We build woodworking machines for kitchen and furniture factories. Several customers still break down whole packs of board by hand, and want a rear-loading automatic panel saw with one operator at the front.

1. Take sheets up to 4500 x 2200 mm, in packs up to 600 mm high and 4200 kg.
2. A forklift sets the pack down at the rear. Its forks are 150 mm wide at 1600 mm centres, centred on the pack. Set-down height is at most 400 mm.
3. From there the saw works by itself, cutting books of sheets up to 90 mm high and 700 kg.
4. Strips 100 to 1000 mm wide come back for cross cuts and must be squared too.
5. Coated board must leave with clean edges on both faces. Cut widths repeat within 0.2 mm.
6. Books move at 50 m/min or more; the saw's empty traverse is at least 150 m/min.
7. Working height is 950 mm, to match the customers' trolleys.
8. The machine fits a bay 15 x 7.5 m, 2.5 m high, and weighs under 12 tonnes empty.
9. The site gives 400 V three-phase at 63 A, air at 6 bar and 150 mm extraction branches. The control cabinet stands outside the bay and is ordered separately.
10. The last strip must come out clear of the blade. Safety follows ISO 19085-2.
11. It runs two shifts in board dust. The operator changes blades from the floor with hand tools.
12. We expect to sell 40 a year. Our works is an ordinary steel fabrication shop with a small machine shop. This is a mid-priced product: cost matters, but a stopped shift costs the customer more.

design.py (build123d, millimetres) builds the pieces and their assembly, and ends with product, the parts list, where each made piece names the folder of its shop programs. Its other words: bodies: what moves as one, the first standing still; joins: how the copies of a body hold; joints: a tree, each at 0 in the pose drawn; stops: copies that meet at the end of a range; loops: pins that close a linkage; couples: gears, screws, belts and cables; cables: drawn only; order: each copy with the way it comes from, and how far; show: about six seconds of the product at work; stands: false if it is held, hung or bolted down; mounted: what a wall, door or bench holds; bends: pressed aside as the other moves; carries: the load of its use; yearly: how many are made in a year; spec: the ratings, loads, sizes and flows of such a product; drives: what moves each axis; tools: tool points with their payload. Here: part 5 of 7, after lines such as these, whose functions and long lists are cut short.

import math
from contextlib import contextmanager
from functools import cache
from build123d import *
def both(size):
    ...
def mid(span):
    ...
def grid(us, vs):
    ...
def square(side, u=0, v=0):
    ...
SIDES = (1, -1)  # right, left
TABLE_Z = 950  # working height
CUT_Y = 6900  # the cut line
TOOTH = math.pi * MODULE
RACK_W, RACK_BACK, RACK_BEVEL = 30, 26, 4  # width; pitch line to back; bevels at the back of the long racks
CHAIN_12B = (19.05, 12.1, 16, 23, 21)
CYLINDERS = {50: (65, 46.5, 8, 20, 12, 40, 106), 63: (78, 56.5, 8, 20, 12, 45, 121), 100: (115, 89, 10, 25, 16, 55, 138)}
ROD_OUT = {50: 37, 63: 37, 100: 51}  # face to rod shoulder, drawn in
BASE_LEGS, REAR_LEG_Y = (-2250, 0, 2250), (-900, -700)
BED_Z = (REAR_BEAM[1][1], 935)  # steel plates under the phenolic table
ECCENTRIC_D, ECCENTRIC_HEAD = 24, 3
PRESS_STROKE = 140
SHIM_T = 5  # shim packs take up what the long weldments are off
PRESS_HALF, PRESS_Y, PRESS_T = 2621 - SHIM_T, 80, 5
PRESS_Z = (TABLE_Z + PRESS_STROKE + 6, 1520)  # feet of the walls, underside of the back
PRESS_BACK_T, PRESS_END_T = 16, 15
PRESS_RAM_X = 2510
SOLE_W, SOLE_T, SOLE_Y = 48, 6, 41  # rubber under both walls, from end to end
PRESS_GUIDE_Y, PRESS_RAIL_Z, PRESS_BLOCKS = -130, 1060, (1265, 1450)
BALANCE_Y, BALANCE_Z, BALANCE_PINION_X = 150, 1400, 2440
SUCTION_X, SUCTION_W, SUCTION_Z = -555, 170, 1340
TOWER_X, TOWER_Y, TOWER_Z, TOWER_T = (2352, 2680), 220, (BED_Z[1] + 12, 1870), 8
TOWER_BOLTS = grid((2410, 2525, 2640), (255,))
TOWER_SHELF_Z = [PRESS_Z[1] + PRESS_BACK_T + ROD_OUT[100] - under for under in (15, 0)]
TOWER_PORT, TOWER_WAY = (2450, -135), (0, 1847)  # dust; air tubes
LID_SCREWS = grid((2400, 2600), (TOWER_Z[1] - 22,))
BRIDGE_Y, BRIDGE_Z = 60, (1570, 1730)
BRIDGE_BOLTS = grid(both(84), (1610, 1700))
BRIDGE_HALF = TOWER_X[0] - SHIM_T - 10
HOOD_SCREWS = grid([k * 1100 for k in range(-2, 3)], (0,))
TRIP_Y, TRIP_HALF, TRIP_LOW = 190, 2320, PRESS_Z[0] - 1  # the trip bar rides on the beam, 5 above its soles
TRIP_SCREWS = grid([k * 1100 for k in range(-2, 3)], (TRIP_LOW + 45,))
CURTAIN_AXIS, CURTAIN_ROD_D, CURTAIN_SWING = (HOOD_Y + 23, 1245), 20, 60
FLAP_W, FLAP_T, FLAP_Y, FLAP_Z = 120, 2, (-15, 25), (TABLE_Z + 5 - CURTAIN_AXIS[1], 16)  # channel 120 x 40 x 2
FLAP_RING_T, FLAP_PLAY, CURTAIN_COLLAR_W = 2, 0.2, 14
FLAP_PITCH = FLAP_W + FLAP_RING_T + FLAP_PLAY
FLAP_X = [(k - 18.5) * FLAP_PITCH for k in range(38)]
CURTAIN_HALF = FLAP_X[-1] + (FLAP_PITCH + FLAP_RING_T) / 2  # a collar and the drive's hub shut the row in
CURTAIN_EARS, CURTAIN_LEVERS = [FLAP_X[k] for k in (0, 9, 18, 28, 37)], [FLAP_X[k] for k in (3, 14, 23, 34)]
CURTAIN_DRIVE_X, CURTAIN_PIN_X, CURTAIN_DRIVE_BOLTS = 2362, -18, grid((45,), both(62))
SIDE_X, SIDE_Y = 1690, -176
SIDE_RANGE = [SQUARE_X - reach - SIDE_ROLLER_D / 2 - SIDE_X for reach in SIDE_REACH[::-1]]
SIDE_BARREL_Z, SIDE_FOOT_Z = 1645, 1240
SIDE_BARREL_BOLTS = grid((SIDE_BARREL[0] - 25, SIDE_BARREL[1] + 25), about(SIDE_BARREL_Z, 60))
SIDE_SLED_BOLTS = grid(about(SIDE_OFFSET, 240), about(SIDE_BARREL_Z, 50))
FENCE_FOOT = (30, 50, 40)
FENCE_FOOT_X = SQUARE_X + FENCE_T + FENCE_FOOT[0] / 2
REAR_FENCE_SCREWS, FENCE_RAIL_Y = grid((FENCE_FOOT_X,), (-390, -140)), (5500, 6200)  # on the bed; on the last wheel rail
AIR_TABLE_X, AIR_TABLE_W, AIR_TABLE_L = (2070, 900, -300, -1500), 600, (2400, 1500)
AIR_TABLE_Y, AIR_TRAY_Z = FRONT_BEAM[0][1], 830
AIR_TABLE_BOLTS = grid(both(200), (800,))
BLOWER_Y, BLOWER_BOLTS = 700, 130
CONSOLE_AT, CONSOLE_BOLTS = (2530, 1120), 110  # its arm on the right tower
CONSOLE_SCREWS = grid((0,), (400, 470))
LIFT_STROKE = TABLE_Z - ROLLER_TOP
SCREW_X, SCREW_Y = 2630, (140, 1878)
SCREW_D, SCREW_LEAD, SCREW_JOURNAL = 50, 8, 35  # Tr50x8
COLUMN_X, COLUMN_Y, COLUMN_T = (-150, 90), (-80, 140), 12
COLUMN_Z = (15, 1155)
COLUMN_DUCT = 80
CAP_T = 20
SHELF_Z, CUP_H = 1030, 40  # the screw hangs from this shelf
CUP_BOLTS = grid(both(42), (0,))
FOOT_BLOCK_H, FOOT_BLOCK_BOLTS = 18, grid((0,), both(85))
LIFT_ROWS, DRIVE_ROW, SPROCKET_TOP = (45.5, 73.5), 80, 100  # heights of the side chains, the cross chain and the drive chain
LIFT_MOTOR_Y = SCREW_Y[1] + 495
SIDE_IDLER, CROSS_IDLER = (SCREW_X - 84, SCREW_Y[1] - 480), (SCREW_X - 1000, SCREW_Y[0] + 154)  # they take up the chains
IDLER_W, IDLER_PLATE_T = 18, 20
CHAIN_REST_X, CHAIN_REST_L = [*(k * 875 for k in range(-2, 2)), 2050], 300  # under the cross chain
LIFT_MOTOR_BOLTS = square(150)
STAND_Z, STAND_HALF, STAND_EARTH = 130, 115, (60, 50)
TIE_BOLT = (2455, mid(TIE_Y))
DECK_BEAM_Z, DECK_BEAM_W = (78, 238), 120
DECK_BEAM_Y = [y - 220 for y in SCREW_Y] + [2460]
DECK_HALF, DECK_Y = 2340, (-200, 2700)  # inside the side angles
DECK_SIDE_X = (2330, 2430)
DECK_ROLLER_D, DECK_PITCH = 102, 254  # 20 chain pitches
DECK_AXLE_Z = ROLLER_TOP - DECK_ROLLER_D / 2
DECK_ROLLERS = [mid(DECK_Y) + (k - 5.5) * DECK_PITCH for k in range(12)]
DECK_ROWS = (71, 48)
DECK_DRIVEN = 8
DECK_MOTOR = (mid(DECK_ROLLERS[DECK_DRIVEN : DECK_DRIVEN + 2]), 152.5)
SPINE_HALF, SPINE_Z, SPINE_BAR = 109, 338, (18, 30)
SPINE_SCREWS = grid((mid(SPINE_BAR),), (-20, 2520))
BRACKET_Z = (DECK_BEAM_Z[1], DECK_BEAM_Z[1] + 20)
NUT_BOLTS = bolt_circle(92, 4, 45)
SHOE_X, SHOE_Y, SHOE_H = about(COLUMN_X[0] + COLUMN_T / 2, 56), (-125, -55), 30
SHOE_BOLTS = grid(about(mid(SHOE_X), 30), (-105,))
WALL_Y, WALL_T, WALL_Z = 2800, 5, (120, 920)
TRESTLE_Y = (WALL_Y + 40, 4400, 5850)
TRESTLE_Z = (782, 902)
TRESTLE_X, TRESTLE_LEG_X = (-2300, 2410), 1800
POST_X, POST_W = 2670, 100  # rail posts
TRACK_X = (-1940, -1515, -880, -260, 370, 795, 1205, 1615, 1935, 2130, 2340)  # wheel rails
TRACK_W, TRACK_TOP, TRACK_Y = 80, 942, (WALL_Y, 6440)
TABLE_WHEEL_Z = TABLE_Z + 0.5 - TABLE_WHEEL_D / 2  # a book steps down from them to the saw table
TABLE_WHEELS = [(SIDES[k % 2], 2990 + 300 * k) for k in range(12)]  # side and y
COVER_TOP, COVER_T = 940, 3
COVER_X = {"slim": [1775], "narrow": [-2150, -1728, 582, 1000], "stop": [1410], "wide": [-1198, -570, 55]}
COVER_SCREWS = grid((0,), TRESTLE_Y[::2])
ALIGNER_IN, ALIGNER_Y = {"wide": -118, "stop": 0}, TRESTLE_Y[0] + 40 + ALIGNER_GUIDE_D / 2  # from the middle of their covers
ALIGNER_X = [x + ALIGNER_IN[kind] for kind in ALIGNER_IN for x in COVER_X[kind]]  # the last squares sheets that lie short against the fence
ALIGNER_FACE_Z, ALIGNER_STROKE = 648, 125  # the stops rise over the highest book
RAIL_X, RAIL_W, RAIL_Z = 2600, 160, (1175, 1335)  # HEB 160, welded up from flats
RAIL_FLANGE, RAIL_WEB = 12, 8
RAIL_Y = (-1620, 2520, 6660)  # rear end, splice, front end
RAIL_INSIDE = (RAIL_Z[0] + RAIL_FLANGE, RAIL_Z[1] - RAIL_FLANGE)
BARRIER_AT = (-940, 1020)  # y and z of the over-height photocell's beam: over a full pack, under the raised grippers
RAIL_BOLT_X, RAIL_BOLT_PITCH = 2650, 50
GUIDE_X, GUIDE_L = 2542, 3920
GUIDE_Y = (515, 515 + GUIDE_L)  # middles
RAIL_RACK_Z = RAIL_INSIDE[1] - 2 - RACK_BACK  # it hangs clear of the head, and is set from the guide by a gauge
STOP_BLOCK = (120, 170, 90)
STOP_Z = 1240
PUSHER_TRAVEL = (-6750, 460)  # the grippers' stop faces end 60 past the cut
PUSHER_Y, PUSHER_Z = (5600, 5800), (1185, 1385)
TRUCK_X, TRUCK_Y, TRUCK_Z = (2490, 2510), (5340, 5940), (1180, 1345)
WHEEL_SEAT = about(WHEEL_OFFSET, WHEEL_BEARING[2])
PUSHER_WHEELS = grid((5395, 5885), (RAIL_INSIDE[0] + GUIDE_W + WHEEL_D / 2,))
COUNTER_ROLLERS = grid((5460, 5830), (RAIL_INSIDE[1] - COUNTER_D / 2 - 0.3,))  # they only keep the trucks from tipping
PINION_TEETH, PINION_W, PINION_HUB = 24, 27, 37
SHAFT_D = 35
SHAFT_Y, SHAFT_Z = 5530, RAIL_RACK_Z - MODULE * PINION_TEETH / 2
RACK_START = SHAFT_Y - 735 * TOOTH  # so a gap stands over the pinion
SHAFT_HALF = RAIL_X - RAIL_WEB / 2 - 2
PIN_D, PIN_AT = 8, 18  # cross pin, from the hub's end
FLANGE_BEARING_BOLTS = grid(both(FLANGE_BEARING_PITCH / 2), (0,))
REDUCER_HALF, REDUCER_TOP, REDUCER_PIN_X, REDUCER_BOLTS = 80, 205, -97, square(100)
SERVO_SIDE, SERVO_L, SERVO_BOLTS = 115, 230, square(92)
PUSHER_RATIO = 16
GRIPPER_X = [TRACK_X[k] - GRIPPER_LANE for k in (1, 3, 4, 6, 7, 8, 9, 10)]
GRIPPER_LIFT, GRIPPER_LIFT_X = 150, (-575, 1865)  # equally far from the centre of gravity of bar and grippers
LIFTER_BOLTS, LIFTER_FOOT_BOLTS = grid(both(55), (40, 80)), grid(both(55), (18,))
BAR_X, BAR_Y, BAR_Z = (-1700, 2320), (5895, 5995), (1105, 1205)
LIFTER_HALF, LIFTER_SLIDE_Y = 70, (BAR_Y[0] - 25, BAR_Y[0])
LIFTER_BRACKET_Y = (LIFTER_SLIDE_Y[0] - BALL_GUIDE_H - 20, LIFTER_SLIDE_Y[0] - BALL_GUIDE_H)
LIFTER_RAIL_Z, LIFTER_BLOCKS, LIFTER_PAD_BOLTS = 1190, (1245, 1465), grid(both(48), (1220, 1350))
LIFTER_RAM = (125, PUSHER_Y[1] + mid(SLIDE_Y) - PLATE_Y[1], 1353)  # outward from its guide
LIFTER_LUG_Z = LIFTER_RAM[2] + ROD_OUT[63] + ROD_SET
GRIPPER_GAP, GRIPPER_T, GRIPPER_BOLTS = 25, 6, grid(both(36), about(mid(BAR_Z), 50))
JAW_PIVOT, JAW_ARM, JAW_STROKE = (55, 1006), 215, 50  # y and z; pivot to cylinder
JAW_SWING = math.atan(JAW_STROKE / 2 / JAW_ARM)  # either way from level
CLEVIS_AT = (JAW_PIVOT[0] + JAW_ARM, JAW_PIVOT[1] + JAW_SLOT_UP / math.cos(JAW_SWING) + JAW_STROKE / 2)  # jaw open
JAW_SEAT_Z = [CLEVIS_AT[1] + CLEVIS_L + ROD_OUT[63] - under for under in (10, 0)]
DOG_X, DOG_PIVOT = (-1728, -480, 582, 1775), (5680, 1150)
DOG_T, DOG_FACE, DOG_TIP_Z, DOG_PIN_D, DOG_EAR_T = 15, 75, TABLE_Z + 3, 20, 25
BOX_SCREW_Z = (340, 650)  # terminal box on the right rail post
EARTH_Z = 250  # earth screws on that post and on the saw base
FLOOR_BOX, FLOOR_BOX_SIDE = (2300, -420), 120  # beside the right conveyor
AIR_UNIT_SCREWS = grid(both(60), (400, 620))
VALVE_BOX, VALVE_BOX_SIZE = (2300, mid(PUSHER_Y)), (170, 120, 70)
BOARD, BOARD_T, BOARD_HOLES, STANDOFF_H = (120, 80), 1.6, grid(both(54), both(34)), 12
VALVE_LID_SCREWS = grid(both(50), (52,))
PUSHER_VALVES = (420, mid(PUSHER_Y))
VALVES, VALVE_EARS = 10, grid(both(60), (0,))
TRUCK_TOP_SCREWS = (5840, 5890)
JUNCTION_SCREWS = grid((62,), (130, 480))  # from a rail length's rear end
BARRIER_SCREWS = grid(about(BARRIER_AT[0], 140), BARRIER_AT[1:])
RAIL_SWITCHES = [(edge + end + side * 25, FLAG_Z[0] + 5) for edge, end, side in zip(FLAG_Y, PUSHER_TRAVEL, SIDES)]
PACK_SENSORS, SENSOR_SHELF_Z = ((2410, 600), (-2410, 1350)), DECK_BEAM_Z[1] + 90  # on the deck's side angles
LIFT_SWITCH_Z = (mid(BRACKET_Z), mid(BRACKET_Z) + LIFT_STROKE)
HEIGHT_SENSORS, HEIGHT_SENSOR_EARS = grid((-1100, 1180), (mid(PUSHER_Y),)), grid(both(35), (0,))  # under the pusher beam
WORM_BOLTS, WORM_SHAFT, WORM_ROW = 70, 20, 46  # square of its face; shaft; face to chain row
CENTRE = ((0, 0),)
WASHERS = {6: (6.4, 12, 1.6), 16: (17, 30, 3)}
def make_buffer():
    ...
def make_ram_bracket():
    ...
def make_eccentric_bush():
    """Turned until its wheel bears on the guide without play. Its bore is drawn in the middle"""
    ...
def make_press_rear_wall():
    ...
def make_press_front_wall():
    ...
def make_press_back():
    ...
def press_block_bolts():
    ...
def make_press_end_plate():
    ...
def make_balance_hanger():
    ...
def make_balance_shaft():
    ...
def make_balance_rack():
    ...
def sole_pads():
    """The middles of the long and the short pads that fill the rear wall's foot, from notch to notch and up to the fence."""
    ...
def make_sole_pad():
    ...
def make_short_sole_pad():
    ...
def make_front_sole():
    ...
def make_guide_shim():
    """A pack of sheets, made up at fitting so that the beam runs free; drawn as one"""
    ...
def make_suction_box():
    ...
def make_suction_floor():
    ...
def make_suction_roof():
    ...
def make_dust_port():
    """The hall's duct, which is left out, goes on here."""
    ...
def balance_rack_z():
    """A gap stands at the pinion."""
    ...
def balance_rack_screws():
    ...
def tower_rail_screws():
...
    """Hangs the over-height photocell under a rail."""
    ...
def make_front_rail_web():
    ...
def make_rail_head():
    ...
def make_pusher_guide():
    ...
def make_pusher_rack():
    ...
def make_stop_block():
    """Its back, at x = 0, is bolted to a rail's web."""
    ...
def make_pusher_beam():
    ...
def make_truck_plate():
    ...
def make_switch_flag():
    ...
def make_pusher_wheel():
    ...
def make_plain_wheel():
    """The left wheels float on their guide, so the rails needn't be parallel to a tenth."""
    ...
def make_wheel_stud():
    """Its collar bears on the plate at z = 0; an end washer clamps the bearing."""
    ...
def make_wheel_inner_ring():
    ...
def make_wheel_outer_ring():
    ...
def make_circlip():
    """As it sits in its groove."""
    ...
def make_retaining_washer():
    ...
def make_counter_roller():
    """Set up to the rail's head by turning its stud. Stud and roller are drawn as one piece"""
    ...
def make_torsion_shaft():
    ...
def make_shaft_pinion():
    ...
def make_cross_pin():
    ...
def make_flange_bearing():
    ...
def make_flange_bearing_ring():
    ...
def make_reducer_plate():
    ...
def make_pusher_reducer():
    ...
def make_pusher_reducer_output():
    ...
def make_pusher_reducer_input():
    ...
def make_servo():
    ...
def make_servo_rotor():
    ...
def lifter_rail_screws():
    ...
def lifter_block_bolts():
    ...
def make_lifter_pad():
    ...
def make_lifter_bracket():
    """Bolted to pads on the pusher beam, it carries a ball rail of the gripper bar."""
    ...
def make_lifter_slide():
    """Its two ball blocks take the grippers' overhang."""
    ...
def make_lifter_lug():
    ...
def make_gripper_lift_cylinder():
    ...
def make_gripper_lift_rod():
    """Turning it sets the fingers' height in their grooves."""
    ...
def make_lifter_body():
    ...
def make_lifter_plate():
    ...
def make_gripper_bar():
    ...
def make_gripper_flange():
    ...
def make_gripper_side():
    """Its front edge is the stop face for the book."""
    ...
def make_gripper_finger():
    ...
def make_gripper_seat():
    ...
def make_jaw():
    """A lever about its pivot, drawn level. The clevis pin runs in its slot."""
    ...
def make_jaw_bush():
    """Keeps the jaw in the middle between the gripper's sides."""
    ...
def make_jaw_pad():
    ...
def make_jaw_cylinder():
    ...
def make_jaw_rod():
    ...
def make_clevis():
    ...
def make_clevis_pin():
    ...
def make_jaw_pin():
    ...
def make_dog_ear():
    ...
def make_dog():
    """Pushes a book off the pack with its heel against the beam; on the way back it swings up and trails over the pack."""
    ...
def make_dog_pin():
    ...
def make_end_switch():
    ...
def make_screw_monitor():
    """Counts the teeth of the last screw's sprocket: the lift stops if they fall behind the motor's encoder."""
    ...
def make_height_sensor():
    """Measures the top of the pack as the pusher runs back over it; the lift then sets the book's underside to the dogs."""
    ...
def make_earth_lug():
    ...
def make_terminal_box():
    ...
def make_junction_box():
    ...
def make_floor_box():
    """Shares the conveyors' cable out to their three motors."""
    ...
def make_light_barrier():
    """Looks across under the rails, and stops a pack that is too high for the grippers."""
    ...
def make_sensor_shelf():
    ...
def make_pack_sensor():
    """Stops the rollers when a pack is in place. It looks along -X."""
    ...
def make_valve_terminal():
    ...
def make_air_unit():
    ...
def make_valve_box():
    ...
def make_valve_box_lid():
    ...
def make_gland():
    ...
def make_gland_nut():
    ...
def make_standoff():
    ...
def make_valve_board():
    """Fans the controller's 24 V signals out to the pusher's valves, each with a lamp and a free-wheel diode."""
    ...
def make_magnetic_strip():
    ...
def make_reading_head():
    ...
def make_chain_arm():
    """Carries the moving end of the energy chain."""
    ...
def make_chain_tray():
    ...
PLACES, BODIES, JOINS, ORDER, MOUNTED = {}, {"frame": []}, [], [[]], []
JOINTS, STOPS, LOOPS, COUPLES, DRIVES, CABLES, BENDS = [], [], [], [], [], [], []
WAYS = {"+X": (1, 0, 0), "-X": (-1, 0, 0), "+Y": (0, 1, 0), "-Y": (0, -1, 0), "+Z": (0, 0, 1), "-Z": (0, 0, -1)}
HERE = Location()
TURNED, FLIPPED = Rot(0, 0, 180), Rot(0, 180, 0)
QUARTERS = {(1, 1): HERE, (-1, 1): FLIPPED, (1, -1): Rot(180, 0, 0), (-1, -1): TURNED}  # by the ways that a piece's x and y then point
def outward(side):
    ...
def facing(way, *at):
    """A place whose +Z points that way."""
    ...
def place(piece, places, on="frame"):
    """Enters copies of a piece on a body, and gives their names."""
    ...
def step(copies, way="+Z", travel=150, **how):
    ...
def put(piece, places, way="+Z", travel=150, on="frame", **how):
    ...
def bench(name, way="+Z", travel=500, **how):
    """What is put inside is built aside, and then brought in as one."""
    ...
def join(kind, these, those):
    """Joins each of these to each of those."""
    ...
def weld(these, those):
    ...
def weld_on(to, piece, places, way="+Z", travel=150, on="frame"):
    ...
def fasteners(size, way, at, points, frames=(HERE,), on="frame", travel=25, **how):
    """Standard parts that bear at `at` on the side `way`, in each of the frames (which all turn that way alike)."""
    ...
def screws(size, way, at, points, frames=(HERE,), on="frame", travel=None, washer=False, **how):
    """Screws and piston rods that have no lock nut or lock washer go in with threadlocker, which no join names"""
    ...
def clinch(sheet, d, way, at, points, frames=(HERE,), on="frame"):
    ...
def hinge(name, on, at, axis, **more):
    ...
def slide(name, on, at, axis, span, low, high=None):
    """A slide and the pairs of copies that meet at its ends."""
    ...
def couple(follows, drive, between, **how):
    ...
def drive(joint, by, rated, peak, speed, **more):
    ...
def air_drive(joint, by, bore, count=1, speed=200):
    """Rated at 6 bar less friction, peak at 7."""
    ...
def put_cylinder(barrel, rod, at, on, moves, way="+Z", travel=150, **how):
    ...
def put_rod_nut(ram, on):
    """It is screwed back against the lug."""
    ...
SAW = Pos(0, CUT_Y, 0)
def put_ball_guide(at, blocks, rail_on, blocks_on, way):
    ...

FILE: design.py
def put_pressure_beam():
    on, turns, axis = "pressure beam", "balance shaft", SAW * Pos(0, BALANCE_Y, BALANCE_Z)
    with bench("pressure beam"):
        back = put(make_press_back, SAW, on=on)
        rear = weld_on(back, make_press_rear_wall, SAW, "-Y", on=on)
        front = weld_on(back, make_press_front_wall, SAW, "+Y", on=on)
        for side in SIDES:
            weld_on(back + rear + front, make_press_end_plate, SAW * Pos(side * (PRESS_HALF + PRESS_END_T / 2), 0, 0), outward(side), on=on)
        weld_on(front, make_balance_hanger, SAW, "+Y", on=on)
        box = weld_on(rear, make_suction_box, SAW * Pos(SUCTION_X, 0, 0), "-Y", on=on)
        middle = SAW * Pos(SUCTION_X, -PRESS_Y - SUCTION_W / 2, 0)
        weld_on(box, make_suction_floor, middle * Pos(0, 0, SUCTION_Z - 3), "-Z", on=on)
        weld_on(weld_on(box, make_suction_roof, middle * Pos(0, 0, PRESS_Z[1]), on=on), make_dust_port, middle * Pos(0, 0, PRESS_Z[1] + 3), on=on)
        clinch(weld_on(front, make_trip_carrier, SAW, "+Y", on=on), 6, "-Y", TRIP_Y - 3, TRIP_SCREWS, SAW, on)
        put(make_trip_bar, SAW * Pos(0, TRIP_Y, 0), "+Y", 20, on)
        screws("ISO7380 M6x12", "+Y", TRIP_Y + 4, TRIP_SCREWS, SAW, on)
        for make_pad, middles in zip((make_sole_pad, make_short_sole_pad), sole_pads()):
            for row in (middles[::2], middles[1::2]):
                join("glue", put(make_pad, [SAW * Pos(x, -SOLE_Y, PRESS_Z[0]) for x in row], "-Z", 20, on), rear)
        join("glue", put(make_front_sole, SAW * Pos(0, SOLE_Y, PRESS_Z[0]), "-Z", 20, on), front)
        seats = [(outward(-side), side * PRESS_HALF) for side in SIDES] + [("+X", 0)]
        bearings = [put_flange_bearing(axis * facing(way, x, 0, 0), way, on, turns) for way, x in seats]
        hubs = [axis * facing(outward(side), side * BALANCE_PINION_X, 0, 0) for side in SIDES]
        pinions = put(make_shaft_pinion, hubs, "+Y", on=turns)
        shaft = put(make_balance_shaft, axis, "+X", 2 * PRESS_HALF + 40, turns)
        put_set_screws(bearings, turns)
        for at, pinion in zip(hubs, pinions):
            put_cross_pin(at, "+Y", [pinion] + shaft, turns)
        for side in SIDES:
            rail = SAW * facing(outward(-side), side * (TOWER_X[1] - TOWER_T), PRESS_GUIDE_Y, PRESS_RAIL_Z)
            put(make_guide_shim, SAW * Pos(side * (PRESS_HALF + PRESS_END_T + SHIM_T / 2), 0, 0), outward(side), 20, on)
            put_ball_guide(rail, [z - PRESS_RAIL_Z for z in PRESS_BLOCKS], "frame", on, outward(side))
            screws("ISO4762 M6x30", outward(-side), side * PRESS_HALF, press_block_bolts(), SAW, on, washer=True)
    hinge(turns, on, axis, "+X")
    return pinions


def put_tower(side):
    at, way = SAW * (HERE if side > 0 else TURNED), outward(side)
    ram = SAW * Pos(side * PRESS_RAM_X, 0, TOWER_SHELF_Z[1]) * FLIPPED
    with bench(f"tower {way}", path=[(0, 0, 18), (side * 400, 0, 0)]):
        tower = put(make_tower, at)
        for y in both(TOWER_BOLTS[0][1]):
            weld_on(tower, make_tower_foot, at * Pos(0, y, 0) * (HERE if y > 0 else Pos(0, 0, BED_Z[1] + TOWER_Z[0]) * Rot(180, 0, 0)), "-Z")
        shelf = weld_on(tower, make_tower_shelf, SAW * sided(side, 0, mid(TOWER_SHELF_Z), 0))
        weld_on(tower + shelf, make_tower_face, at, outward(-side))
        weld_on(weld_on(tower, make_blade_guard, at, way), make_blade_guard_end, at, way)
        cylinder = put_cylinder(make_press_cylinder, make_press_rod, ram, "frame", "pressure beam", "+Z", 350)
        screws("ISO4762 M10x30", "+Z", 15, square(CYLINDERS[100][1]), ram)
    bolts = TOWER_BOLTS + [(x, -y) for x, y in TOWER_BOLTS]
    put(make_foot_washer, [at * Pos(x, y, TOWER_Z[0]) for x, y in bolts], travel=10)
    screws("ISO4017 M8x30", "+Z", TOWER_Z[0] + 4, bolts, at)
    screws("ISO4762 M6x16", way, side * TOWER_X[1], tower_rail_screws(), SAW)
    x = side * balance_rack_screws()[0][0]
    rack = put(make_balance_rack, SAW * facing("-Y", x, TOWER_Y - TOWER_T - RACK_BACK, balance_rack_z()), outward(-side), 200)
    screws("ISO4762 M8x20", "+Y", TOWER_Y, mirrored(side, balance_rack_screws()), SAW)
    with bench(f"tower lid {way}", travel=60):
        lid = put(make_right_tower_lid if side > 0 else make_left_tower_lid, at)
        if side > 0:
            weld_on(lid, make_dust_port, at * Pos(*TOWER_PORT, TOWER_Z[1] + 8))
    for face in SIDES:
        screws("ISO7380 M6x10", "+Y" if face > 0 else "-Y", face * (TOWER_Y + 3), LID_SCREWS, at)
    return rack[0], cylinder


def put_side_aligner():
    at, on, drop = SAW * Pos(SIDE_X, 0, 0), "side aligner", "side roller"
    foot = at * Pos(0, SIDE_Y, SIDE_FOOT_Z)
    sled = place(make_side_cylinder, SAW) + place(make_side_sled, at, on)
    step(sled, "-Y", 60)
    screws("ISO4762 M6x60", "-Y", -BRIDGE_Y - 50, SIDE_BARREL_BOLTS, SAW)
    with bench("side aligner", "-Y", 60):
        put(make_side_hanger, at, on=on)
        cylinder = put_lifter(foot, on, drop, "-Y")
        screws("ISO4762 M10x25", "+Y", -BRIDGE_Y - 65, side_lifter_bolts(), at, on)
        put(make_side_roller_plate, foot, "-Z", 20, drop)
        screws("ISO4762 M10x25", "-Z", -15, LIFTER_FOOT_BOLTS, foot, drop)
        put(make_side_roller, foot * Pos(0, 0, -15) * FLIPPED, "-Z", 20, drop)
    screws("ISO4762 M8x20", "-Y", -BRIDGE_Y - 77, SIDE_SLED_BOLTS, at, on)
    slide(on, "frame", at * Pos(0, -BRIDGE_Y - 25, SIDE_BARREL_Z), "+X", SIDE_RANGE, sled)
    air_drive(on, sled, 40, speed=500)
    slide(drop, on, foot, "-Z", (0, GRIPPER_LIFT), cylinder)
    air_drive(drop, cylinder, 63)


def put_curtain():
    on, axis = "curtain", SAW * Pos(0, *CURTAIN_AXIS)
    ears, levers, flaps = ([axis * Pos(x, 0, 0) for x in row] for row in (CURTAIN_EARS, CURTAIN_LEVERS, FLAP_X))
    with bench("hood", "+Y", 400):
        hood = put(make_hood, SAW)
        weld_on(hood, make_curtain_beam, SAW, "-Y")
        for ear, bush in zip(weld_on(hood, make_curtain_ear, ears, "+Y"), put(make_curtain_bush, ears, "+X", 15)):
            join("press", [bush], [ear])
    screws("ISO7380 M6x10", "+Z", BRIDGE_Z[1] + 3, HOOD_SCREWS, SAW)
    at = axis * Pos(CURTAIN_DRIVE_X, 0, 0)
    unit = place(make_curtain_drive, at) + place(make_curtain_drive_hub, at, on)
    step(unit, "+Y")
    screws("ISO4762 M8x16", "+Y", TOWER_Y + 8 - CURTAIN_AXIS[0], CURTAIN_DRIVE_BOLTS, at, travel=110)
    with bench("curtain rail", "+Y", 60):
        rail = put(make_curtain_rail, axis, on=on)
        weld_on(rail, make_curtain_lever, levers, "+Y", on=on)
    names = [f"flap {k + 1}" for k in range(len(flaps))]
    row = put(make_finger_curtain, [at * Pos(0, FLAP_Y[1], 0) * TURNED for at in flaps], "+Y", 60, names)
    put(make_flap_ring, [at * Pos(-FLAP_PITCH / 2, 0, 0) for at in flaps] + [flaps[-1] * Pos(FLAP_PITCH / 2, 0, 0)], "+Y", 60, on)
    rod = put(make_curtain_rod, axis, "-X", 2 * CURTAIN_DRIVE_X, on)
    collar = axis * Pos(-CURTAIN_HALF - CURTAIN_COLLAR_W / 2, 0, 0)
    put(make_curtain_collar, collar, "-X", 20, on)
    screws("ISO4026 M6x6", "+Z", CURTAIN_ROD_D / 2 + 6, CENTRE, levers + [collar], on)
    join("press", put(make_curtain_pin, at * Pos(CURTAIN_PIN_X, 0, -17.5), travel=40, on=on), unit[1:] + rod)
    hinge(on, "frame", axis, "+X", range=(0, CURTAIN_SWING))
    STOPS.append({"joint": on, "at": 0, "between": rail + hood})
    drive(on, unit, 24, 28, 120)
    for name, flap, pivot in zip(names, row, flaps):
        hinge(name, on, pivot, "+X", range=(0, CURTAIN_SWING), holds_by="load")
        STOPS.append({"joint": name, "at": 0, "between": [flap] + rail})


def build_pressure_beam():
    pinions = put_pressure_beam()
    rack, cylinder = [put_tower(side) for side in SIDES][0]
    slide("pressure beam", "frame", SAW * Pos(PRESS_RAM_X, 0, PRESS_Z[1]), "-Z", (0, PRESS_STROKE), cylinder)
    air_drive("pressure beam", cylinder, 100, count=2, speed=150)
    couple("balance shaft", "pressure beam", [pinions[0], rack], ratio=360 / (PINION_TEETH * TOOTH))
    with bench("bridge", travel=400):
        weld_on(put(make_bridge, SAW), make_bridge_flange, SAW * Pos(BRIDGE_HALF + 5, 0, 0), "+X")
        weld_on(["Bridge-1"], make_bridge_flange, SAW * Pos(-BRIDGE_HALF - 5, 0, 0), "-X")
    for side in SIDES:
        put(make_bridge_shim, SAW * Pos(side * (TOWER_X[0] - SHIM_T / 2), 0, 0), travel=400)
        screws("ISO4017 M8x25", outward(-side), side * BRIDGE_HALF, BRIDGE_BOLTS, SAW)
    put_side_aligner()
    put_curtain()


def build_air_tables():
    for k, x in enumerate(AIR_TABLE_X):
        at, length = SAW * Pos(x, 0, 0), AIR_TABLE_L[min(k, 1)]
        with bench(f"air table {k + 1}", "+Y", 200):
            tray = put(make_air_tray if k else make_long_air_tray, at)
            clinch(tray, 6, "-Z", BED_Z[1] - 3, air_top_screws(length), at)
            clinch(tray, 6, "+Z", AIR_TRAY_Z + 3, square(BLOWER_BOLTS, 0, BLOWER_Y), at)
            weld_on(tray, make_air_tray_end, at * Pos(0, AIR_TABLE_Y, 0), "-Y")
            weld_on(tray, make_air_tray_end, at * Pos(0, AIR_TABLE_Y + length - 6, 0), "+Y")
            under = at * Pos(0, AIR_TABLE_Y + length - 250, 0)
            leg = weld_on(weld_on(tray, make_air_table_saddle, under, "-Z"), make_air_table_leg, under, "-Z")
            MOUNTED.extend(weld_on(leg, make_table_foot, under, "-Z"))
            put(make_blower, at * Pos(0, BLOWER_Y, AIR_TRAY_Z), "-Z", 30)
            screws("ISO4762 M6x16", "-Z", AIR_TRAY_Z - 6, square(BLOWER_BOLTS, 0, BLOWER_Y), at)
            put(make_air_top if k else make_long_air_top, at)
            screws("ISO10642 M6x25", "+Z", TABLE_Z, [p for p in air_top_screws(length) if k or p[0] < 0], at)
        screws("ISO4017 M8x16", "+Y", AIR_TABLE_Y + 6, AIR_TABLE_BOLTS, at)
    put(make_front_fence, SAW)
    screws("ISO4762 M6x30", "+Z", TABLE_Z + 6, front_fence_screws(), SAW)
    arm = SAW * Pos(CONSOLE_AT[0], TOWER_Y, CONSOLE_AT[1])
    with bench("console", "+Y", 100):
        weld_on(put(make_console_flange, arm), make_console_arm, arm, "+Y")
        put(make_console, arm * Pos(0, 435, 35))
        screws("ISO4762 M10x20", "-Z", 31, CONSOLE_SCREWS, arm, travel=100)
    screws("ISO4017 M8x20", "+Y", 10, square(CONSOLE_BOLTS), arm)


def sided(side, y=0, z=0, x=SCREW_X):
    """The place of a flat piece that is turned over for the left side."""
    return Pos(side * x, y, z) * (HERE if side > 0 else FLIPPED)


def mirrored(side, points):
    return [(side * u, v) for u, v in points]

def put_column(side, y):
    at = Pos(side * SCREW_X, y, 0)
    foot = put(make_column_foot, sided(side, y, 0 if side > 0 else COLUMN_Z[0]))
    MOUNTED.extend(foot)
    web = weld_on(foot, make_column_web, at * Pos(0, COLUMN_Y[1] - COLUMN_T / 2, 0) * (HERE if side > 0 else TURNED))
    cheeks = weld_on(foot + web, make_column_cheek, [at * Pos(side * x - COLUMN_T / 2, 0, 0) for x in (COLUMN_X[0] + COLUMN_T / 2, COLUMN_X[1] - COLUMN_T / 2)])
    weld_on(cheeks[1:], make_column_duct, at * Pos(side * (COLUMN_X[1] + COLUMN_DUCT / 2), COLUMN_Y[1] - COLUMN_DUCT / 2 - 2, 0))
    stops = weld_on(web, make_lift_stop, [at * Pos(-side * 90, COLUMN_Y[1] - COLUMN_T, z) for z in (BRACKET_Z[0] - 30, BRACKET_Z[1] + LIFT_STROKE)], "-Y")
    weld_on(cheeks + web, make_screw_shelf, sided(side, y, SHELF_Z - 10), "-Y", 250)
    weld_on(cheeks + web, make_column_cap, sided(side, y, COLUMN_Z[1] + CAP_T / 2))
    return stops


def put_deck_frame():
    on = "lift"
    beams = put(make_deck_beam, Pos(0, DECK_BEAM_Y[0], 0), on=on)
    fascia = weld_on(beams, make_deck_fascia, Pos(0, DECK_BEAM_Y[0] - DECK_BEAM_W / 2, mid(DECK_BEAM_Z)) * Rot(90, 0, 0), "-Y", on=on)
    sides = [Pos(x, 0, 0) for x in both(mid(DECK_SIDE_X))]
    long = weld_on(beams, make_deck_side_beam, sides, "+Y", on=on)
    middle = weld_on(beams, make_deck_middle_beam, HERE, "+Y", on=on)
    girder = weld_on(long + middle, make_deck_girder, Pos(0, deck_bay(0)[1], 0), "+Y", 300, on)
    beams += weld_on(long + girder, make_deck_beam, Pos(0, DECK_BEAM_Y[1], 0), "+Y", on=on)
    short = weld_on(beams[1:], make_deck_short_beam, sides, "+Y", on=on)
    short += weld_on(beams[1:], make_deck_motor_plate, [deck_motor_place(side) for side in SIDES], "+Y", on=on)
    beams += weld_on(short, make_deck_end_beam, Pos(0, deck_bay(1)[1], 0), "+Y", on=on)
    angles = weld_on(beams, make_deck_side_angle, [Pos(0, mid(DECK_Y), 0) * turn for turn in (HERE, TURNED)], on=on)
    for angle, (x, y) in zip(angles, PACK_SENSORS):
        weld_on([angle], make_sensor_shelf, Pos(x, y, SENSOR_SHELF_Z), on=on)
    weld_on(beams + middle + girder, make_spine_bar, [Pos(x, 0, 0) for x in both(mid(SPINE_BAR))], on=on)
    brackets = []
    for beam, y in zip(beams, SCREW_Y):
        for side in SIDES:
            brackets += weld_on([beam], make_nut_bracket, sided(side, y, mid(BRACKET_Z)), on=on)
            weld_on([beam, brackets[-1]], make_bracket_gusset, [Pos(side * (SCREW_X + x), y, 0) for x in (-95, 64)], "+Y", on=on)
    join("glue", put(make_toe_edge, HERE, "-Z", 20, on), fascia)
    return brackets


def deck_motor_place(side):
    return sided(-side, *DECK_MOTOR, x=-DECK_ROWS[DECK_DRIVEN % 2] - WORM_ROW)


def put_deck_rollers(side):
    name, turn = "right deck" if side > 0 else "left deck", HERE if side > 0 else TURNED
    sprocket = put_roller_drive(name, "lift", deck_motor_place(side), outward(side))
    rollers = []
    for k, y in enumerate(DECK_ROLLERS):
        axle = Pos(0, y, DECK_AXLE_Z) * turn
        rollers += place(make_deck_roller, axle, f"{name} roller {k + 1}")
        step(place(make_deck_axle, axle, "lift") + rollers[-1:])
        hinge(f"{name} roller {k + 1}", "lift", axle * Pos(DECK_HALF / 2, 0, 0), "+X")
    screws("ISO4017 M10x25", outward(side), side * (DECK_HALF + 8), grid(DECK_ROLLERS, (DECK_AXLE_Z,)), on="lift")
    loops = [Pos(side * DECK_ROWS[k % 2], y + DECK_PITCH / 2, DECK_AXLE_Z) for k, y in enumerate(DECK_ROLLERS[:-1])]
    chain_rollers(name, "lift", rollers, sprocket, DECK_DRIVEN, loops, make_deck_chain, make_deck_drive_chain)


def put_lift_screw(name, at, driven):
    """A screw with its nut, thrust bearing and sprocket, hung from the shelf of a column."""
    unit = place(make_lift_screw, at, name) + place(make_lift_nut, at * Pos(0, 0, BRACKET_Z[0]), "lift")
    step(unit, "-Z", 900)
    screws("ISO4762 M10x35", "+Z", BRACKET_Z[1], NUT_BOLTS, at, "lift")
    sprocket = put(make_lift_drive_sprocket if driven else make_lift_sprocket, at, "-Z", 100, name)
    join("press", sprocket, unit[:1])
    put(make_screw_foot_block, at * Pos(0, 0, COLUMN_Z[0]), "-Z", 30)
    cup = put(make_thrust_cup, at * Pos(0, 0, SHELF_Z), travel=80)
    rings = place(make_thrust_inner_ring, at * Pos(0, 0, THRUST_Z), name) + place(make_thrust_outer_ring, at * Pos(0, 0, THRUST_Z))
    step(rings, travel=50)
    join("press", rings[1:], cup)
    put(make_screw_lock_nut, at * Pos(0, 0, THRUST_Z + 18), travel=30, on=name)
    hinge(name, "frame", at * Pos(0, 0, THRUST_Z), "+Z")
    if driven:
        couple(name, "lift", unit, ratio=-360 / SCREW_LEAD, unit=True)
    return sprocket[0]


def put_idler(name, at, row, make_sleeve, bolt):
    MOUNTED.extend(put(make_idler_plate, at))
    put(make_sleeve, at)
    seat = at * Pos(0, 0, row - IDLER_W / 2)
    unit = place(make_lift_idler, seat, name) + place(make_lift_idler_ring, seat)
    step(unit)
    screws(bolt, "+Z", IDLER_W, CENTRE, seat)
    hinge(name, "frame", seat, "+Z")
    return unit[0]


def stand_lug():
    return lug_place((SCREW_X + STAND_HALF + 3, LIFT_MOTOR_Y + STAND_EARTH[0], STAND_EARTH[1]), "+X", "+Z")


def build_lift():
    corners = [(side, y) for y in SCREW_Y for side in SIDES]
    names = ["near right screw", "near left screw", "far right screw", "far left screw"]
    stops = [put_column(side, y) for side, y in corners][0]
    put(make_floor_tie, HERE)
    screws("ISO4762 M10x16", "+Z", COLUMN_Z[0] + 4, grid(both(TIE_BOLT[0]), TIE_BOLT[1:]), travel=70)
    low, high = (row - CHAIN_12B[3] / 2 for row in LIFT_ROWS)
    lying = [Pos(side * (SCREW_X - 20), mid(SCREW_Y) - 200 - high / 2, low / 2) * Rot(0, 0, 90) * Rot(0, 90, 0) for side in SIDES]
    MOUNTED.extend(put(make_chain_rest, [Pos(x, SCREW_Y[0] + 75, 0) for x in CHAIN_REST_X] + lying))
    idlers = {name: put_idler(name, Pos(side * SIDE_IDLER[0], SIDE_IDLER[1], 0), LIFT_ROWS[0], make_low_idler_sleeve, "ISO4017 M16x50") for name, side in zip(("right idler", "left idler"), SIDES)}
    idlers["cross idler"] = put_idler("cross idler", Pos(*CROSS_IDLER, 0) * Rot(0, 0, 90), LIFT_ROWS[1], make_high_idler_sleeve, "ISO4017 M16x80")
    with bench("deck", path=[(0, 0, 0.5), (0, -215, 0), (0, 0, 1400)]):
        brackets = put_deck_frame()
        for side in SIDES:
            put_deck_rollers(side)
        put(make_spine_cover, HERE, on="lift")
        screws("ISO7380 M6x12", "+Z", SPINE_Z + 3, SPINE_SCREWS + mirrored(-1, SPINE_SCREWS), on="lift")
        for side, y in corners:
            put(make_guide_shoe, Pos(side * (SCREW_X + mid(SHOE_X)), y, BRACKET_Z[1]), on="lift")
            put(make_retaining_washer, [Pos(side * (SCREW_X + u), y + v, BRACKET_Z[1] + SHOE_H) for u, v in SHOE_BOLTS], travel=10, on="lift")
            screws("ISO4762 M8x45", "+Z", BRACKET_Z[1] + SHOE_H + 2, mirrored(side, SHOE_BOLTS), Pos(side * SCREW_X, y, 0), "lift")
        sprockets = [put_lift_screw(name, Pos(side * SCREW_X, y, 0), name == names[2]) for name, (side, y) in zip(names, corners)]
    feet = [Pos(side * SCREW_X, y, 0) for side, y in corners]
    screws("ISO4762 M8x30", "-Z", SHELF_Z - 20, CUP_BOLTS, feet, path=[(0, 0, -33), (0, -250, 0)])
    for k, side in enumerate(SIDES):
        screws("ISO10642 M8x30", "+Z", COLUMN_Z[0] + FOOT_BLOCK_H, FOOT_BLOCK_BOLTS, feet[k::2], path=[(0, 0, 31), (-side * 100, 0, 0), (0, -200, 0)])
    at = Pos(SCREW_X, LIFT_MOTOR_Y, 0)
    with bench("lift drive", "+X", 400):
        MOUNTED.extend(put(make_lift_motor_stand, at))
        motor = place(make_lift_gearmotor, at * Pos(0, 0, STAND_Z)) + place(make_lift_gearmotor_shaft, at * Pos(0, 0, STAND_Z), "lift motor")
        step(motor)
        screws("ISO4017 M12x40", "+Z", STAND_Z + 15, LIFT_MOTOR_BOLTS, at)
        fasteners("ISO7040 M12", "-Z", STAND_Z - 6, LIFT_MOTOR_BOLTS, at)
        put_earth_lug(stand_lug())
        driver = put(make_lift_motor_sprocket, at, "-Z", 100, "lift motor")
        screws("ISO4026 M8x12", "+Y", SCREW_JOURNAL / 2 + 12, [(0, LIFT_ROWS[0])], at, "lift motor")
    sides = put(make_lift_side_chain, [sided(side, 0, LIFT_ROWS[0]) for side in SIDES], in_place="wound")  # all chains are laid on open and closed by a link
    cross = put(make_lift_cross_chain, Pos(0, SCREW_Y[0], LIFT_ROWS[1]), in_place="wound")
    chain = put(make_lift_drive_chain, Pos(SCREW_X, 0, DRIVE_ROW), in_place="wound")
    slide("lift", "frame", (SCREW_X, SCREW_Y[0], BRACKET_Z[0]), "+Z", (0, LIFT_STROKE), [brackets[0], stops[0]], [brackets[0], stops[1]])
    hinge("lift motor", "frame", at * Pos(0, 0, STAND_Z), "+Z")
    couple("lift motor", names[2], [driver[0], sprockets[2]], belt=chain[0])
    for (follows, leads), (idler, wheel), band in zip(((0, 2), (3, 1), (1, 0)), idlers.items(), sides + cross):
        couple(names[follows], names[leads], [sprockets[follows], sprockets[leads]], belt=band)
        couple(idler, names[leads], [wheel, sprockets[leads]], belt=band)
    drive("lift", motor, 71000, 140000, 17, brake=True)  # 290 N m, chains 0.94, Tr50x8 at 0.33


def put_trestle(make_tube, y):
    legs = [Pos(x, y, 0) for x in both(TRESTLE_LEG_X)]
    feet = put(make_table_foot, legs)
    MOUNTED.extend(feet)
    legs = put(make_trestle_leg, legs)
    for foot, leg in zip(feet, legs):
        weld([foot], [leg])
    return legs, weld_on(legs, make_tube, Pos(0, y, 0))


def build_table():
    y = TRESTLE_Y[0]
    legs, entry = put_trestle(make_entry_tube, y)
    weld_on(legs, make_low_tube, Pos(0, y, 0), "+Y")
    for side in SIDES:
        at = Pos(side * POST_X, y, 0) * (HERE if side > 0 else TURNED)
        foot = put(make_table_foot, at)
        MOUNTED.extend(foot)
        post = weld_on(foot + entry, make_rail_post, at)
        weld_on(post, make_post_cap, at * Pos(0, 0, COLUMN_Z[1]))
    aligners = [Pos(x, ALIGNER_Y, ALIGNER_FACE_Z) for x in ALIGNER_X]
    for at in aligners:
        weld_on(weld_on(entry, make_aligner_guide, at, "+Y"), make_aligner_plate, at, "-Z")
    for y in TRESTLE_Y[1:]:
        put_trestle(make_trestle_tube, y)
    for k, at in enumerate(aligners):
        name = f"front aligner {k + 1}"
        cylinder = put_cylinder(make_aligner_cylinder, make_aligner_rod, at, "frame", name, path=[(0, 0, -80), (0, 300, 0)])
        screws("ISO4762 M8x25", "+Z", 12, square(CYLINDERS[50][1]), at)
        put(make_aligner_stop, at * Pos(0, 0, ROD_OUT[50]), travel=260, on=name)
        slide(name, "frame", at, "+Z", (0, ALIGNER_STROKE), cylinder)
        air_drive(name, cylinder, 50)
    tracks = [Pos(x, 0, 0) for x in TRACK_X]
    put(make_wheel_rail, tracks)
    screws("ISO4762 M6x12", "+Z", TRESTLE_Z[1] + 6, grid((0,), TRESTLE_Y), tracks, travel=50)
    for side in SIDES:
        wheels = [at * facing(outward(side), side * TRACK_W / 2, y, TABLE_WHEEL_Z) for at in tracks for s, y in TABLE_WHEELS if s == side]
        put(make_table_wheel, wheels, outward(side), 13)
    covers = {kind: [Pos(x, 0, 0) for x in COVER_X[kind]] for kind in COVER_X}
    middles = [at for kind in covers for at in covers[kind]]
    put(make_cover_sleeve, [at * Pos(x, y, 0) for at in middles for x, y in COVER_SCREWS])
    step(place(make_slim_cover, covers["slim"]) + place(make_narrow_cover, covers["narrow"]) + place(make_stop_cover, covers["stop"]) + place(make_wide_cover, covers["wide"][:-1]) + place(make_window_cover, covers["wide"][-1]))
    screws("ISO7380 M6x45", "+Z", COVER_TOP, COVER_SCREWS, middles)
    step([copy for wall in (make_left_wall, make_middle_wall, make_right_wall) for copy in place(wall, Pos(0, WALL_Y, 0))], "-Y", 40)
    screws("ISO10642 M6x12", "-Y", WALL_Y - WALL_T, wall_screws())
    feet = [SAW * Pos(x, y, BED_Z[1]) for x, y in REAR_FENCE_SCREWS] + [Pos(FENCE_FOOT_X, y, TRACK_TOP) for y in FENCE_RAIL_Y]
    with bench("rear fence", path=[(0, 0, 20), (-300, 0, 0)]):
        weld_on(put(make_rear_fence, SAW), make_fence_foot, feet, "+X")
    screws("ISO4762 M6x50", "+Z", FENCE_FOOT[2], CENTRE, feet)


def put_wheel(name, make_wheel, at, way, on, eccentric=False):
    """A wheel with its bearing on a stud; `way` is its side of the plate."""
    seat, back = at * Pos(0, 0, WHEEL_SEAT[0]), {"+": "-", "-": "+"}[way[0]] + way[1]
    with bench(name, way, 50):
        wheel = put(make_wheel, at, on=name)
        rings = place(make_wheel_inner_ring, seat, on) + place(make_wheel_outer_ring, seat, name)
        step(rings, way, 40)
        join("snap", put(make_circlip, at * Pos(0, 0, WHEEL_SEAT[1]), way, 10, name), wheel)
        stud = put(make_wheel_stud, at, back, 40, on)
        put(make_retaining_washer, at * Pos(0, 0, WHEEL_SEAT[1]), way, 10, on)
        screws("ISO7380 M8x16", "+Z", WHEEL_SEAT[1] + 2, CENTRE, at, on)
    if eccentric:
        put(make_eccentric_bush, at * Pos(0, 0, -20) * FLIPPED, back, 50, on)
        fasteners("ISO7089 M16", "-Z", -20 - ECCENTRIC_HEAD, CENTRE, at, on, 30)
    fasteners("ISO7040 M16", "-Z", -20 - (ECCENTRIC_HEAD + WASHERS[16][2]) * eccentric, CENTRE, at, on, 30)
    join("press", rings[1:], wheel)
    join("press", rings[:1], stud)
    hinge(name, on, at, "+" + way[1])
    return wheel[0]


def put_flange_bearing(at, way, on, shaft_body):
    unit = place(make_flange_bearing, at, on) + place(make_flange_bearing_ring, at, shaft_body)
    step(unit, way, 40)
    screws("ISO4762 M12x25", "+Z", 13, FLANGE_BEARING_BOLTS, at, on, travel=60)
    return at


def put_set_screws(bearings, shaft_body):
    for at in bearings:
        screws("ISO4026 M6x6", "+Y", SHAFT_D / 2 + 6, [(0, 36)], at, shaft_body)


def put_cross_pin(hub, way, through, on, **how):
    join("press", put(make_cross_pin, hub * facing("+Y", 0, -27.5, PIN_AT), way, 56, on, **how), through)


def put_servo(name, at, way, on, **how):
    motor = place(make_servo, at, on) + place(make_servo_rotor, at, name)
    step(motor, way, 60, **how)
    screws("ISO4762 M8x30", "+Z", 14, SERVO_BOLTS, at, on, travel=SERVO_L + 20)
    hinge(name, on, at, way)
    return motor


def put_lifter(at, body_on, plate_on, way):
    unit = place(make_lifter_body, at, body_on) + place(make_lifter_plate, at, plate_on)
    step(unit, way)
    return unit


def put_rail(side):
    at = Pos(side * RAIL_X, 0, 0)
    with bench(f"{'right' if side > 0 else 'left'} rail", travel=300):
        lengths = []
        for make_foot, make_web, y in zip((make_rear_rail_foot, make_front_rail_foot), (make_rear_rail_web, make_front_rail_web), RAIL_Y):
            foot = put(make_foot, sided(side, 0, RAIL_Z[0] + RAIL_FLANGE / 2, RAIL_X))
            web = weld_on(foot, make_web, at)
            lengths.append(foot + web + weld_on(web, make_rail_head, at * Pos(0, y, RAIL_INSIDE[1])))
        for rear, front in zip(*lengths):
            weld([rear], [front])
        weld_on(lengths[0][:1], make_barrier_hanger, at, "-Z")
        if side > 0:
            weld_on(lengths[1][2:], make_chain_tray, HERE)
        for y in GUIDE_Y:
            put(make_pusher_guide, Pos(side * GUIDE_X, y, RAIL_INSIDE[0]), outward(-side), 60)
        screws("ISO4762 M6x20", "-Z", RAIL_Z[0], grid((side * GUIDE_X,), guide_screws()))
        inner = RAIL_X - RAIL_WEB / 2 - RACK_W
        rack = put(make_pusher_rack, Pos(side * (inner + RACK_W / 2), RACK_START, RAIL_RACK_Z) * Rot(0, 0, 90) * Rot(180, 0, 0), outward(-side), 100)
        screws("ISO4762 M8x40", outward(-side), side * inner, rail_rack_screws())
    screws("ISO4017 M12x30", "+Z", RAIL_INSIDE[0], grid((side * RAIL_BOLT_X,), rail_bolts()))
    return rack[0]


def put_gripper(k, x):
    """The cylinder's clevis presses the jaw down on the book, over the finger."""
    at, on, name, lever = Pos(x, BAR_Y[1], 0), "gripper lift", f"jaw {k + 1}", f"jaw lever {k + 1}"
    face, pin = at * Pos(0, CLEVIS_AT[0], JAW_SEAT_Z[1]) * FLIPPED, at * Pos(0, *CLEVIS_AT)
    pivot, cheek = at * Pos(0, *JAW_PIVOT), GRIPPER_GAP / 2 + GRIPPER_T
    raised = pivot * Rot(math.degrees(JAW_SWING), 0, 0)
    with bench(f"gripper {k + 1}", "+Y", 40):
        flange = put(make_gripper_flange, at, on=on)
        sides = weld_on(flange, make_gripper_side, [at * Pos(u, 0, 0) for u in both((GRIPPER_GAP + GRIPPER_T) / 2)], "+Y", on=on)
        weld_on(sides, make_gripper_finger, at, "-Z", on=on)
        weld_on(sides, make_gripper_seat, at * Pos(0, CLEVIS_AT[0], JAW_SEAT_Z[0]), on=on)
        cylinder = put_cylinder(make_jaw_cylinder, make_jaw_rod, face, on, name, "+Z", 80)
        screws("ISO4762 M8x25", "+Z", 10, square(CYLINDERS[63][1]), face, on)
        clevis = put(make_clevis, pin, "-Z", 200, name)
        with bench(lever, "+Y", 520):
            jaw = put(make_jaw, raised, on=lever)
            join("press", put(make_jaw_bush, pivot * facing("+X", 0, 0, 0), "+X", 25, lever), jaw)
            join("glue", put(make_jaw_pad, raised, "-Z", 20, lever), jaw)
        join("press", put(make_clevis_pin, pin, "+X", 35, name), clevis)
        fasteners("ISO7089 M16", "+X", cheek, CENTRE, pivot, on, 5)
        put(make_jaw_pin, pivot * facing("+X", cheek + WASHERS[16][2], 0, 0), "+X", 60, on)
        fasteners("ISO7040 M12", "-X", -cheek, CENTRE, pivot, on)
    screws("ISO4762 M8x20", "+Y", 12, GRIPPER_BOLTS, at, on)
    slide(name, on, face, "-Z", (0, JAW_STROKE), cylinder)
    hinge(lever, on, pivot, "+X")
    LOOPS.append({"between": [lever, name], "type": "slot", "at": tuple(pin.position), "axis": WAYS["+X"], "along": (0, math.cos(JAW_SWING), math.sin(JAW_SWING))})
    air_drive(name, cylinder, 63)


def put_dog(k, beam):
    at, on, name = Pos(DOG_X[k], *DOG_PIVOT), "pusher", f"dog {k + 1}"
    weld_on(beam, make_dog_ear, at, "-Z", on=on)
    dog = put(make_dog, at, "-Z", 50, name)
    put(make_dog_pin, at * facing("+X", DOG_T + 1, 0, 0), "+X", 40, on)
    hinge(name, on, at, "+X", range=(0, 60), holds_by="load")
    STOPS.append({"joint": name, "at": 0, "between": dog + beam})


def put_pusher_drive():
    on, turns, axis = "pusher", "torsion shaft", Pos(0, SHAFT_Y, SHAFT_Z)
    unit = place(make_pusher_reducer, axis, on) + place(make_pusher_reducer_output, axis, turns) + place(make_pusher_reducer_input, axis, "pusher servo")
    step(unit, "-Y", 160)
    screws("ISO4762 M8x25", "+X", REDUCER_HALF + 12, REDUCER_BOLTS, axis, on)
    motor = put_servo("pusher servo", axis * Pos(0, 0, REDUCER_TOP), "+Z", on)
    bearings = [put_flange_bearing(axis * facing(outward(-side), side * TRUCK_X[0], 0, 0), outward(-side), on, turns) for side in SIDES]
    shaft = put(make_torsion_shaft, axis, "+X", 2 * SHAFT_HALF, turns)
    put_set_screws(bearings, turns)
    put_cross_pin(axis * facing("+X", REDUCER_PIN_X - PIN_AT, 0, 0), "-Y", unit[1:2] + shaft, turns)
    hinge(turns, on, axis, "+X")
    couple("pusher servo", turns, [unit[2], unit[1]], ratio=PUSHER_RATIO, unit=True)
    drive("pusher", motor, 2640, 7900, 1060, brake=True)  # 6.4 N m up to 4500 rpm, 16:1, pinion 72
    return shaft


def lifter_rams():
    return [Pos(x + side * LIFTER_RAM[0], *LIFTER_RAM[1:]) for x, side in zip(GRIPPER_LIFT_X, SIDES[::-1])]


def put_gripper_lift():
    """Two ball guides carry the bar, and a cylinder beside each lifts half of it."""
    on, lift, guides = "pusher", "gripper lift", [Pos(x, 0, 0) for x in GRIPPER_LIFT_X]
    for k, at in enumerate(guides):
        with bench(f"lifter guide {k + 1}", "+Y", 40):
            put(make_lifter_bracket, at, on=on)
            put_ball_guide(at * facing("+Y", 0, LIFTER_BRACKET_Y[1], LIFTER_RAIL_Z), [z - LIFTER_RAIL_Z for z in LIFTER_BLOCKS], on, lift, "+Y")
            screws("ISO4762 M6x30", "-Y", LIFTER_BRACKET_Y[0], lifter_rail_screws(), at, on)
    screws("ISO4762 M10x30", "+Y", LIFTER_BRACKET_Y[1], LIFTER_PAD_BOLTS, guides, on)
    for ram in lifter_rams():
        cylinder = put_cylinder(make_gripper_lift_cylinder, make_gripper_lift_rod, ram, on, lift, "-Z", 80)
        screws("ISO4762 M8x25", "+Z", 12, square(CYLINDERS[63][1]), ram, on)
        put_rod_nut(ram, lift)
    with bench("gripper bar", path=[(0, 0, 18), (0, 200, 0)]):
        slides = weld_on(put(make_gripper_bar, HERE, on=lift), make_lifter_slide, guides, "-Y", on=lift)
        for plate, at, side in zip(slides, guides, SIDES[::-1]):
            weld_on([plate], make_lifter_lug, at * sided(side, 0, LIFTER_LUG_Z + 12.5, 0), outward(side), on=lift)
    screws("ISO4762 M6x35", "+Y", LIFTER_SLIDE_Y[1], lifter_block_bolts(), guides, lift, washer=True)
    return cylinder


def build_pusher():
    rack = [put_rail(side) for side in SIDES][0]
    on, wheels = "pusher", []
    with bench("pusher", path=[(0, -7700, 0)]):
        beam = put(make_pusher_beam, HERE, on=on)
        trucks = [weld_on(beam, make_truck_plate, Pos(side * mid(TRUCK_X), 0, 0), outward(side), on=on)[0] for side in SIDES]
        weld_on(trucks[:1], make_switch_flag, HERE, "+X", on=on)
        weld_on(beam, make_reducer_plate, Pos(REDUCER_HALF, SHAFT_Y, SHAFT_Z), "-Y", on=on)
        weld_on(beam, make_lifter_pad, [Pos(x + u, 0, 0) for x in GRIPPER_LIFT_X for u, _ in LIFTER_PAD_BOLTS[::2]], "+Y", on=on)
        weld_on(beam, make_ram_bracket, lifter_rams(), "+Y", on=on)
        for side in SIDES:
            way = outward(side)
            for y, z in PUSHER_WHEELS:
                name = f"pusher wheel {len(wheels) + 1}"
                wheels.append((name, put_wheel(name, make_pusher_wheel if side > 0 else make_plain_wheel, facing(way, side * TRUCK_X[1], y, z), way, on)))
            put(make_counter_roller, [facing(way, side * TRUCK_X[1], y, z) for y, z in COUNTER_ROLLERS], way, 40, on)
            fasteners("ISO7040 M12", outward(-side), side * TRUCK_X[0], COUNTER_ROLLERS, on=on)
        for k in range(len(DOG_X)):
            put_dog(k, beam)
        shaft = put_pusher_drive()
        cylinder = put_gripper_lift()
    pinions = []
    for side in SIDES:  # the pinions go on through the holes in the rails' webs
        hub = facing(outward(side), side * (SHAFT_HALF - PINION_W - PINION_HUB), SHAFT_Y, SHAFT_Z)
        pinions += put(make_shaft_pinion, hub, outward(side), 160, "torsion shaft")
        put_cross_pin(hub, "+Y", pinions[-1:] + shaft, "torsion shaft", path=[(0, 80, 0), (side * 30, 0, 0), (0, 520, 0), (side * -300, 0, 0)])
    for k, x in enumerate(GRIPPER_X):
        put_gripper(k, x)
    buffers = []
    for side in SIDES:
        for end, y in zip(SIDES, stop_block_y()):
            put(make_stop_block, Pos(side * (RAIL_X - RAIL_WEB / 2), y, STOP_Z) * QUARTERS[side, end], outward(-side), 100)
            way = "+Y" if end > 0 else "-Y"
            buffers += put(make_buffer, facing(way, side * mid(TRUCK_X), y + end * STOP_BLOCK[1] / 2, STOP_Z), way, 20)
        screws("ISO4017 M12x25", outward(side), side * (RAIL_X + RAIL_WEB / 2), stop_block_bolts())
    slide(on, "frame", (GUIDE_X, *PUSHER_WHEELS[0]), "+Y", PUSHER_TRAVEL, [trucks[0], buffers[0]], [trucks[0], buffers[1]])
    couple("torsion shaft", on, [pinions[0], rack], ratio=360 / (PINION_TEETH * TOOTH))
    for k, (name, wheel) in enumerate(wheels):
        couple(name, on, [wheel, f"Pusher guide-{2 + k // 2 * 2}"], friction=True)
    slide("gripper lift", on, lifter_rams()[1], "+Z", (0, GRIPPER_LIFT), cylinder)
    air_drive("gripper lift", cylinder, 63, count=2)


def lug_place(at, way, points):
    """An earth lug on a bare face that looks that way."""
    return Location(Plane(at, x_dir=Vector(WAYS[way]).cross(Vector(WAYS[points])), z_dir=WAYS[way]))


def put_earth_lug(at):
    put(make_earth_lug, at, tuple(round(c) for c in Plane(at).z_dir), 10)
    screws("ISO4762 M6x10", "+Z", 2, CENTRE, at)


def earth_places():
    """On the right rail post and the saw base. Rails, columns and towers are bolted to these two frames."""
    return [lug_place((POST_X - POST_W / 2, TRESTLE_Y[0], EARTH_Z), "-X", "-Z"), lug_place((BASE_LEGS[2], CUT_Y + REAR_LEG_Y[0], EARTH_Z), "-Y", "-Z")]

def build_electrics():
    put(make_terminal_box, Pos(POST_X - POST_W / 2, TRESTLE_Y[0], 0), path=[(-30, 0, 0), (0, -200, 0)])
    screws("ISO7380 M6x10", "-X", POST_X - POST_W / 2 - 3, grid(TRESTLE_Y[:1], BOX_SCREW_Z), path=[(-13, 0, 0), (0, -200, 0)])
    for at in earth_places():
        put_earth_lug(at)
    MOUNTED.extend(put(make_floor_box, Pos(*FLOOR_BOX, 0)))
    at = Pos(RAIL_X, RAIL_Y[0], RAIL_Z[1])
    put(make_junction_box, at)
    screws("ISO7380 M6x10", "+Z", 3, JUNCTION_SCREWS, at)
    for side in SIDES:
        way, web = outward(side), side * (RAIL_X + RAIL_WEB / 2)
        put(make_light_barrier, facing(way, web, *BARRIER_AT), way, 100)
        screws("ISO7380 M6x10", way, web + side * 3, BARRIER_SCREWS)
    put(make_end_switch, [facing("+X", RAIL_X + RAIL_WEB / 2, y, z) for y, z in RAIL_SWITCHES], "+X", 40)
    put(make_end_switch, [facing("+Y", SCREW_X, SCREW_Y[0] + COLUMN_Y[1], z) for z in LIFT_SWITCH_Z], "+Y", 40)
    put(make_screw_monitor, facing("-X", -SCREW_X - COLUMN_X[1], SCREW_Y[1], LIFT_ROWS[1]), "-X", 40)
    sensors = [Pos(x, y, SENSOR_SHELF_Z + 6) * (HERE if x > 0 else TURNED) for x, y in PACK_SENSORS]
    put(make_pack_sensor, sensors, on="lift")
    screws("ISO4762 M6x12", "+Z", 5, grid((0,), both(110)), sensors, "lift")
    for make, z in ((make_air_unit, AIR_UNIT_SCREWS[0][1]), (make_valve_terminal, AIR_UNIT_SCREWS[1][1])):
        at = SAW * Pos(BASE_LEGS[2], REAR_LEG_Y[0], z) * Rot(90, 0, 0)
        put(make, at, "-Y", 30)
        screws("ISO4762 M6x12", "+Z", 5, VALVE_EARS, at, travel=90)
    join("glue", put(make_magnetic_strip, Pos(-mid(TRUCK_X) - 30, 0, RAIL_Z[1]), travel=20), ["Rail head-3", "Rail head-4"])
    on = "pusher"
    for side, make, thickness in ((1, make_chain_arm, 4), (-1, make_reading_head, 6)):
        at = Pos(side * mid(TRUCK_X), 0, TRUCK_Z[1])
        put(make, at, on=on)
        screws("ISO4762 M6x16", "+Z", thickness, grid((0,), TRUCK_TOP_SCREWS), at, on)
    sensors = [Pos(x, y, PUSHER_Z[0]) * FLIPPED for x, y in HEIGHT_SENSORS]
    put(make_height_sensor, sensors, "-Z", 30, on)
    screws("ISO4762 M6x12", "+Z", 4, HEIGHT_SENSOR_EARS, sensors, on, travel=60)
    at = Pos(*PUSHER_VALVES, PUSHER_Z[1])
    put(make_valve_terminal, at, on=on)
    screws("ISO4762 M6x12", "+Z", 5, VALVE_EARS, at, on)
    at = Pos(*VALVE_BOX, PUSHER_Z[1])
    box = put(make_valve_box, at, on=on)
    for face in SIDES:
        clinch(box, 3, "-Y" if face > 0 else "+Y", face * (VALVE_BOX_SIZE[1] / 2 - 1.5), VALVE_LID_SCREWS, at, on)
    for side in SIDES:
        wall = at * facing(outward(side), side * VALVE_BOX_SIZE[0] / 2, 0, VALVE_BOX_SIZE[2] / 2)
        put(make_gland, wall, outward(side), 15, on)
        put(make_gland_nut, wall * Pos(0, 0, -7.5), outward(-side), 15, on)
    put(make_standoff, [at * Pos(x, y, 1.5) for x, y in BOARD_HOLES], on=on)
    put(make_valve_board, at * Pos(0, 0, 1.5 + STANDOFF_H), on=on)
    screws("ISO4762 M4x8", "+Z", 1.5 + STANDOFF_H + BOARD_T, BOARD_HOLES, at, on)
    put(make_valve_box_lid, at, on=on)
    for face in SIDES:
        screws("ISO7380 M3x6", "+Y" if face > 0 else "-Y", face * (VALVE_BOX_SIZE[1] / 2 + 1.5), VALVE_LID_SCREWS, at, on)
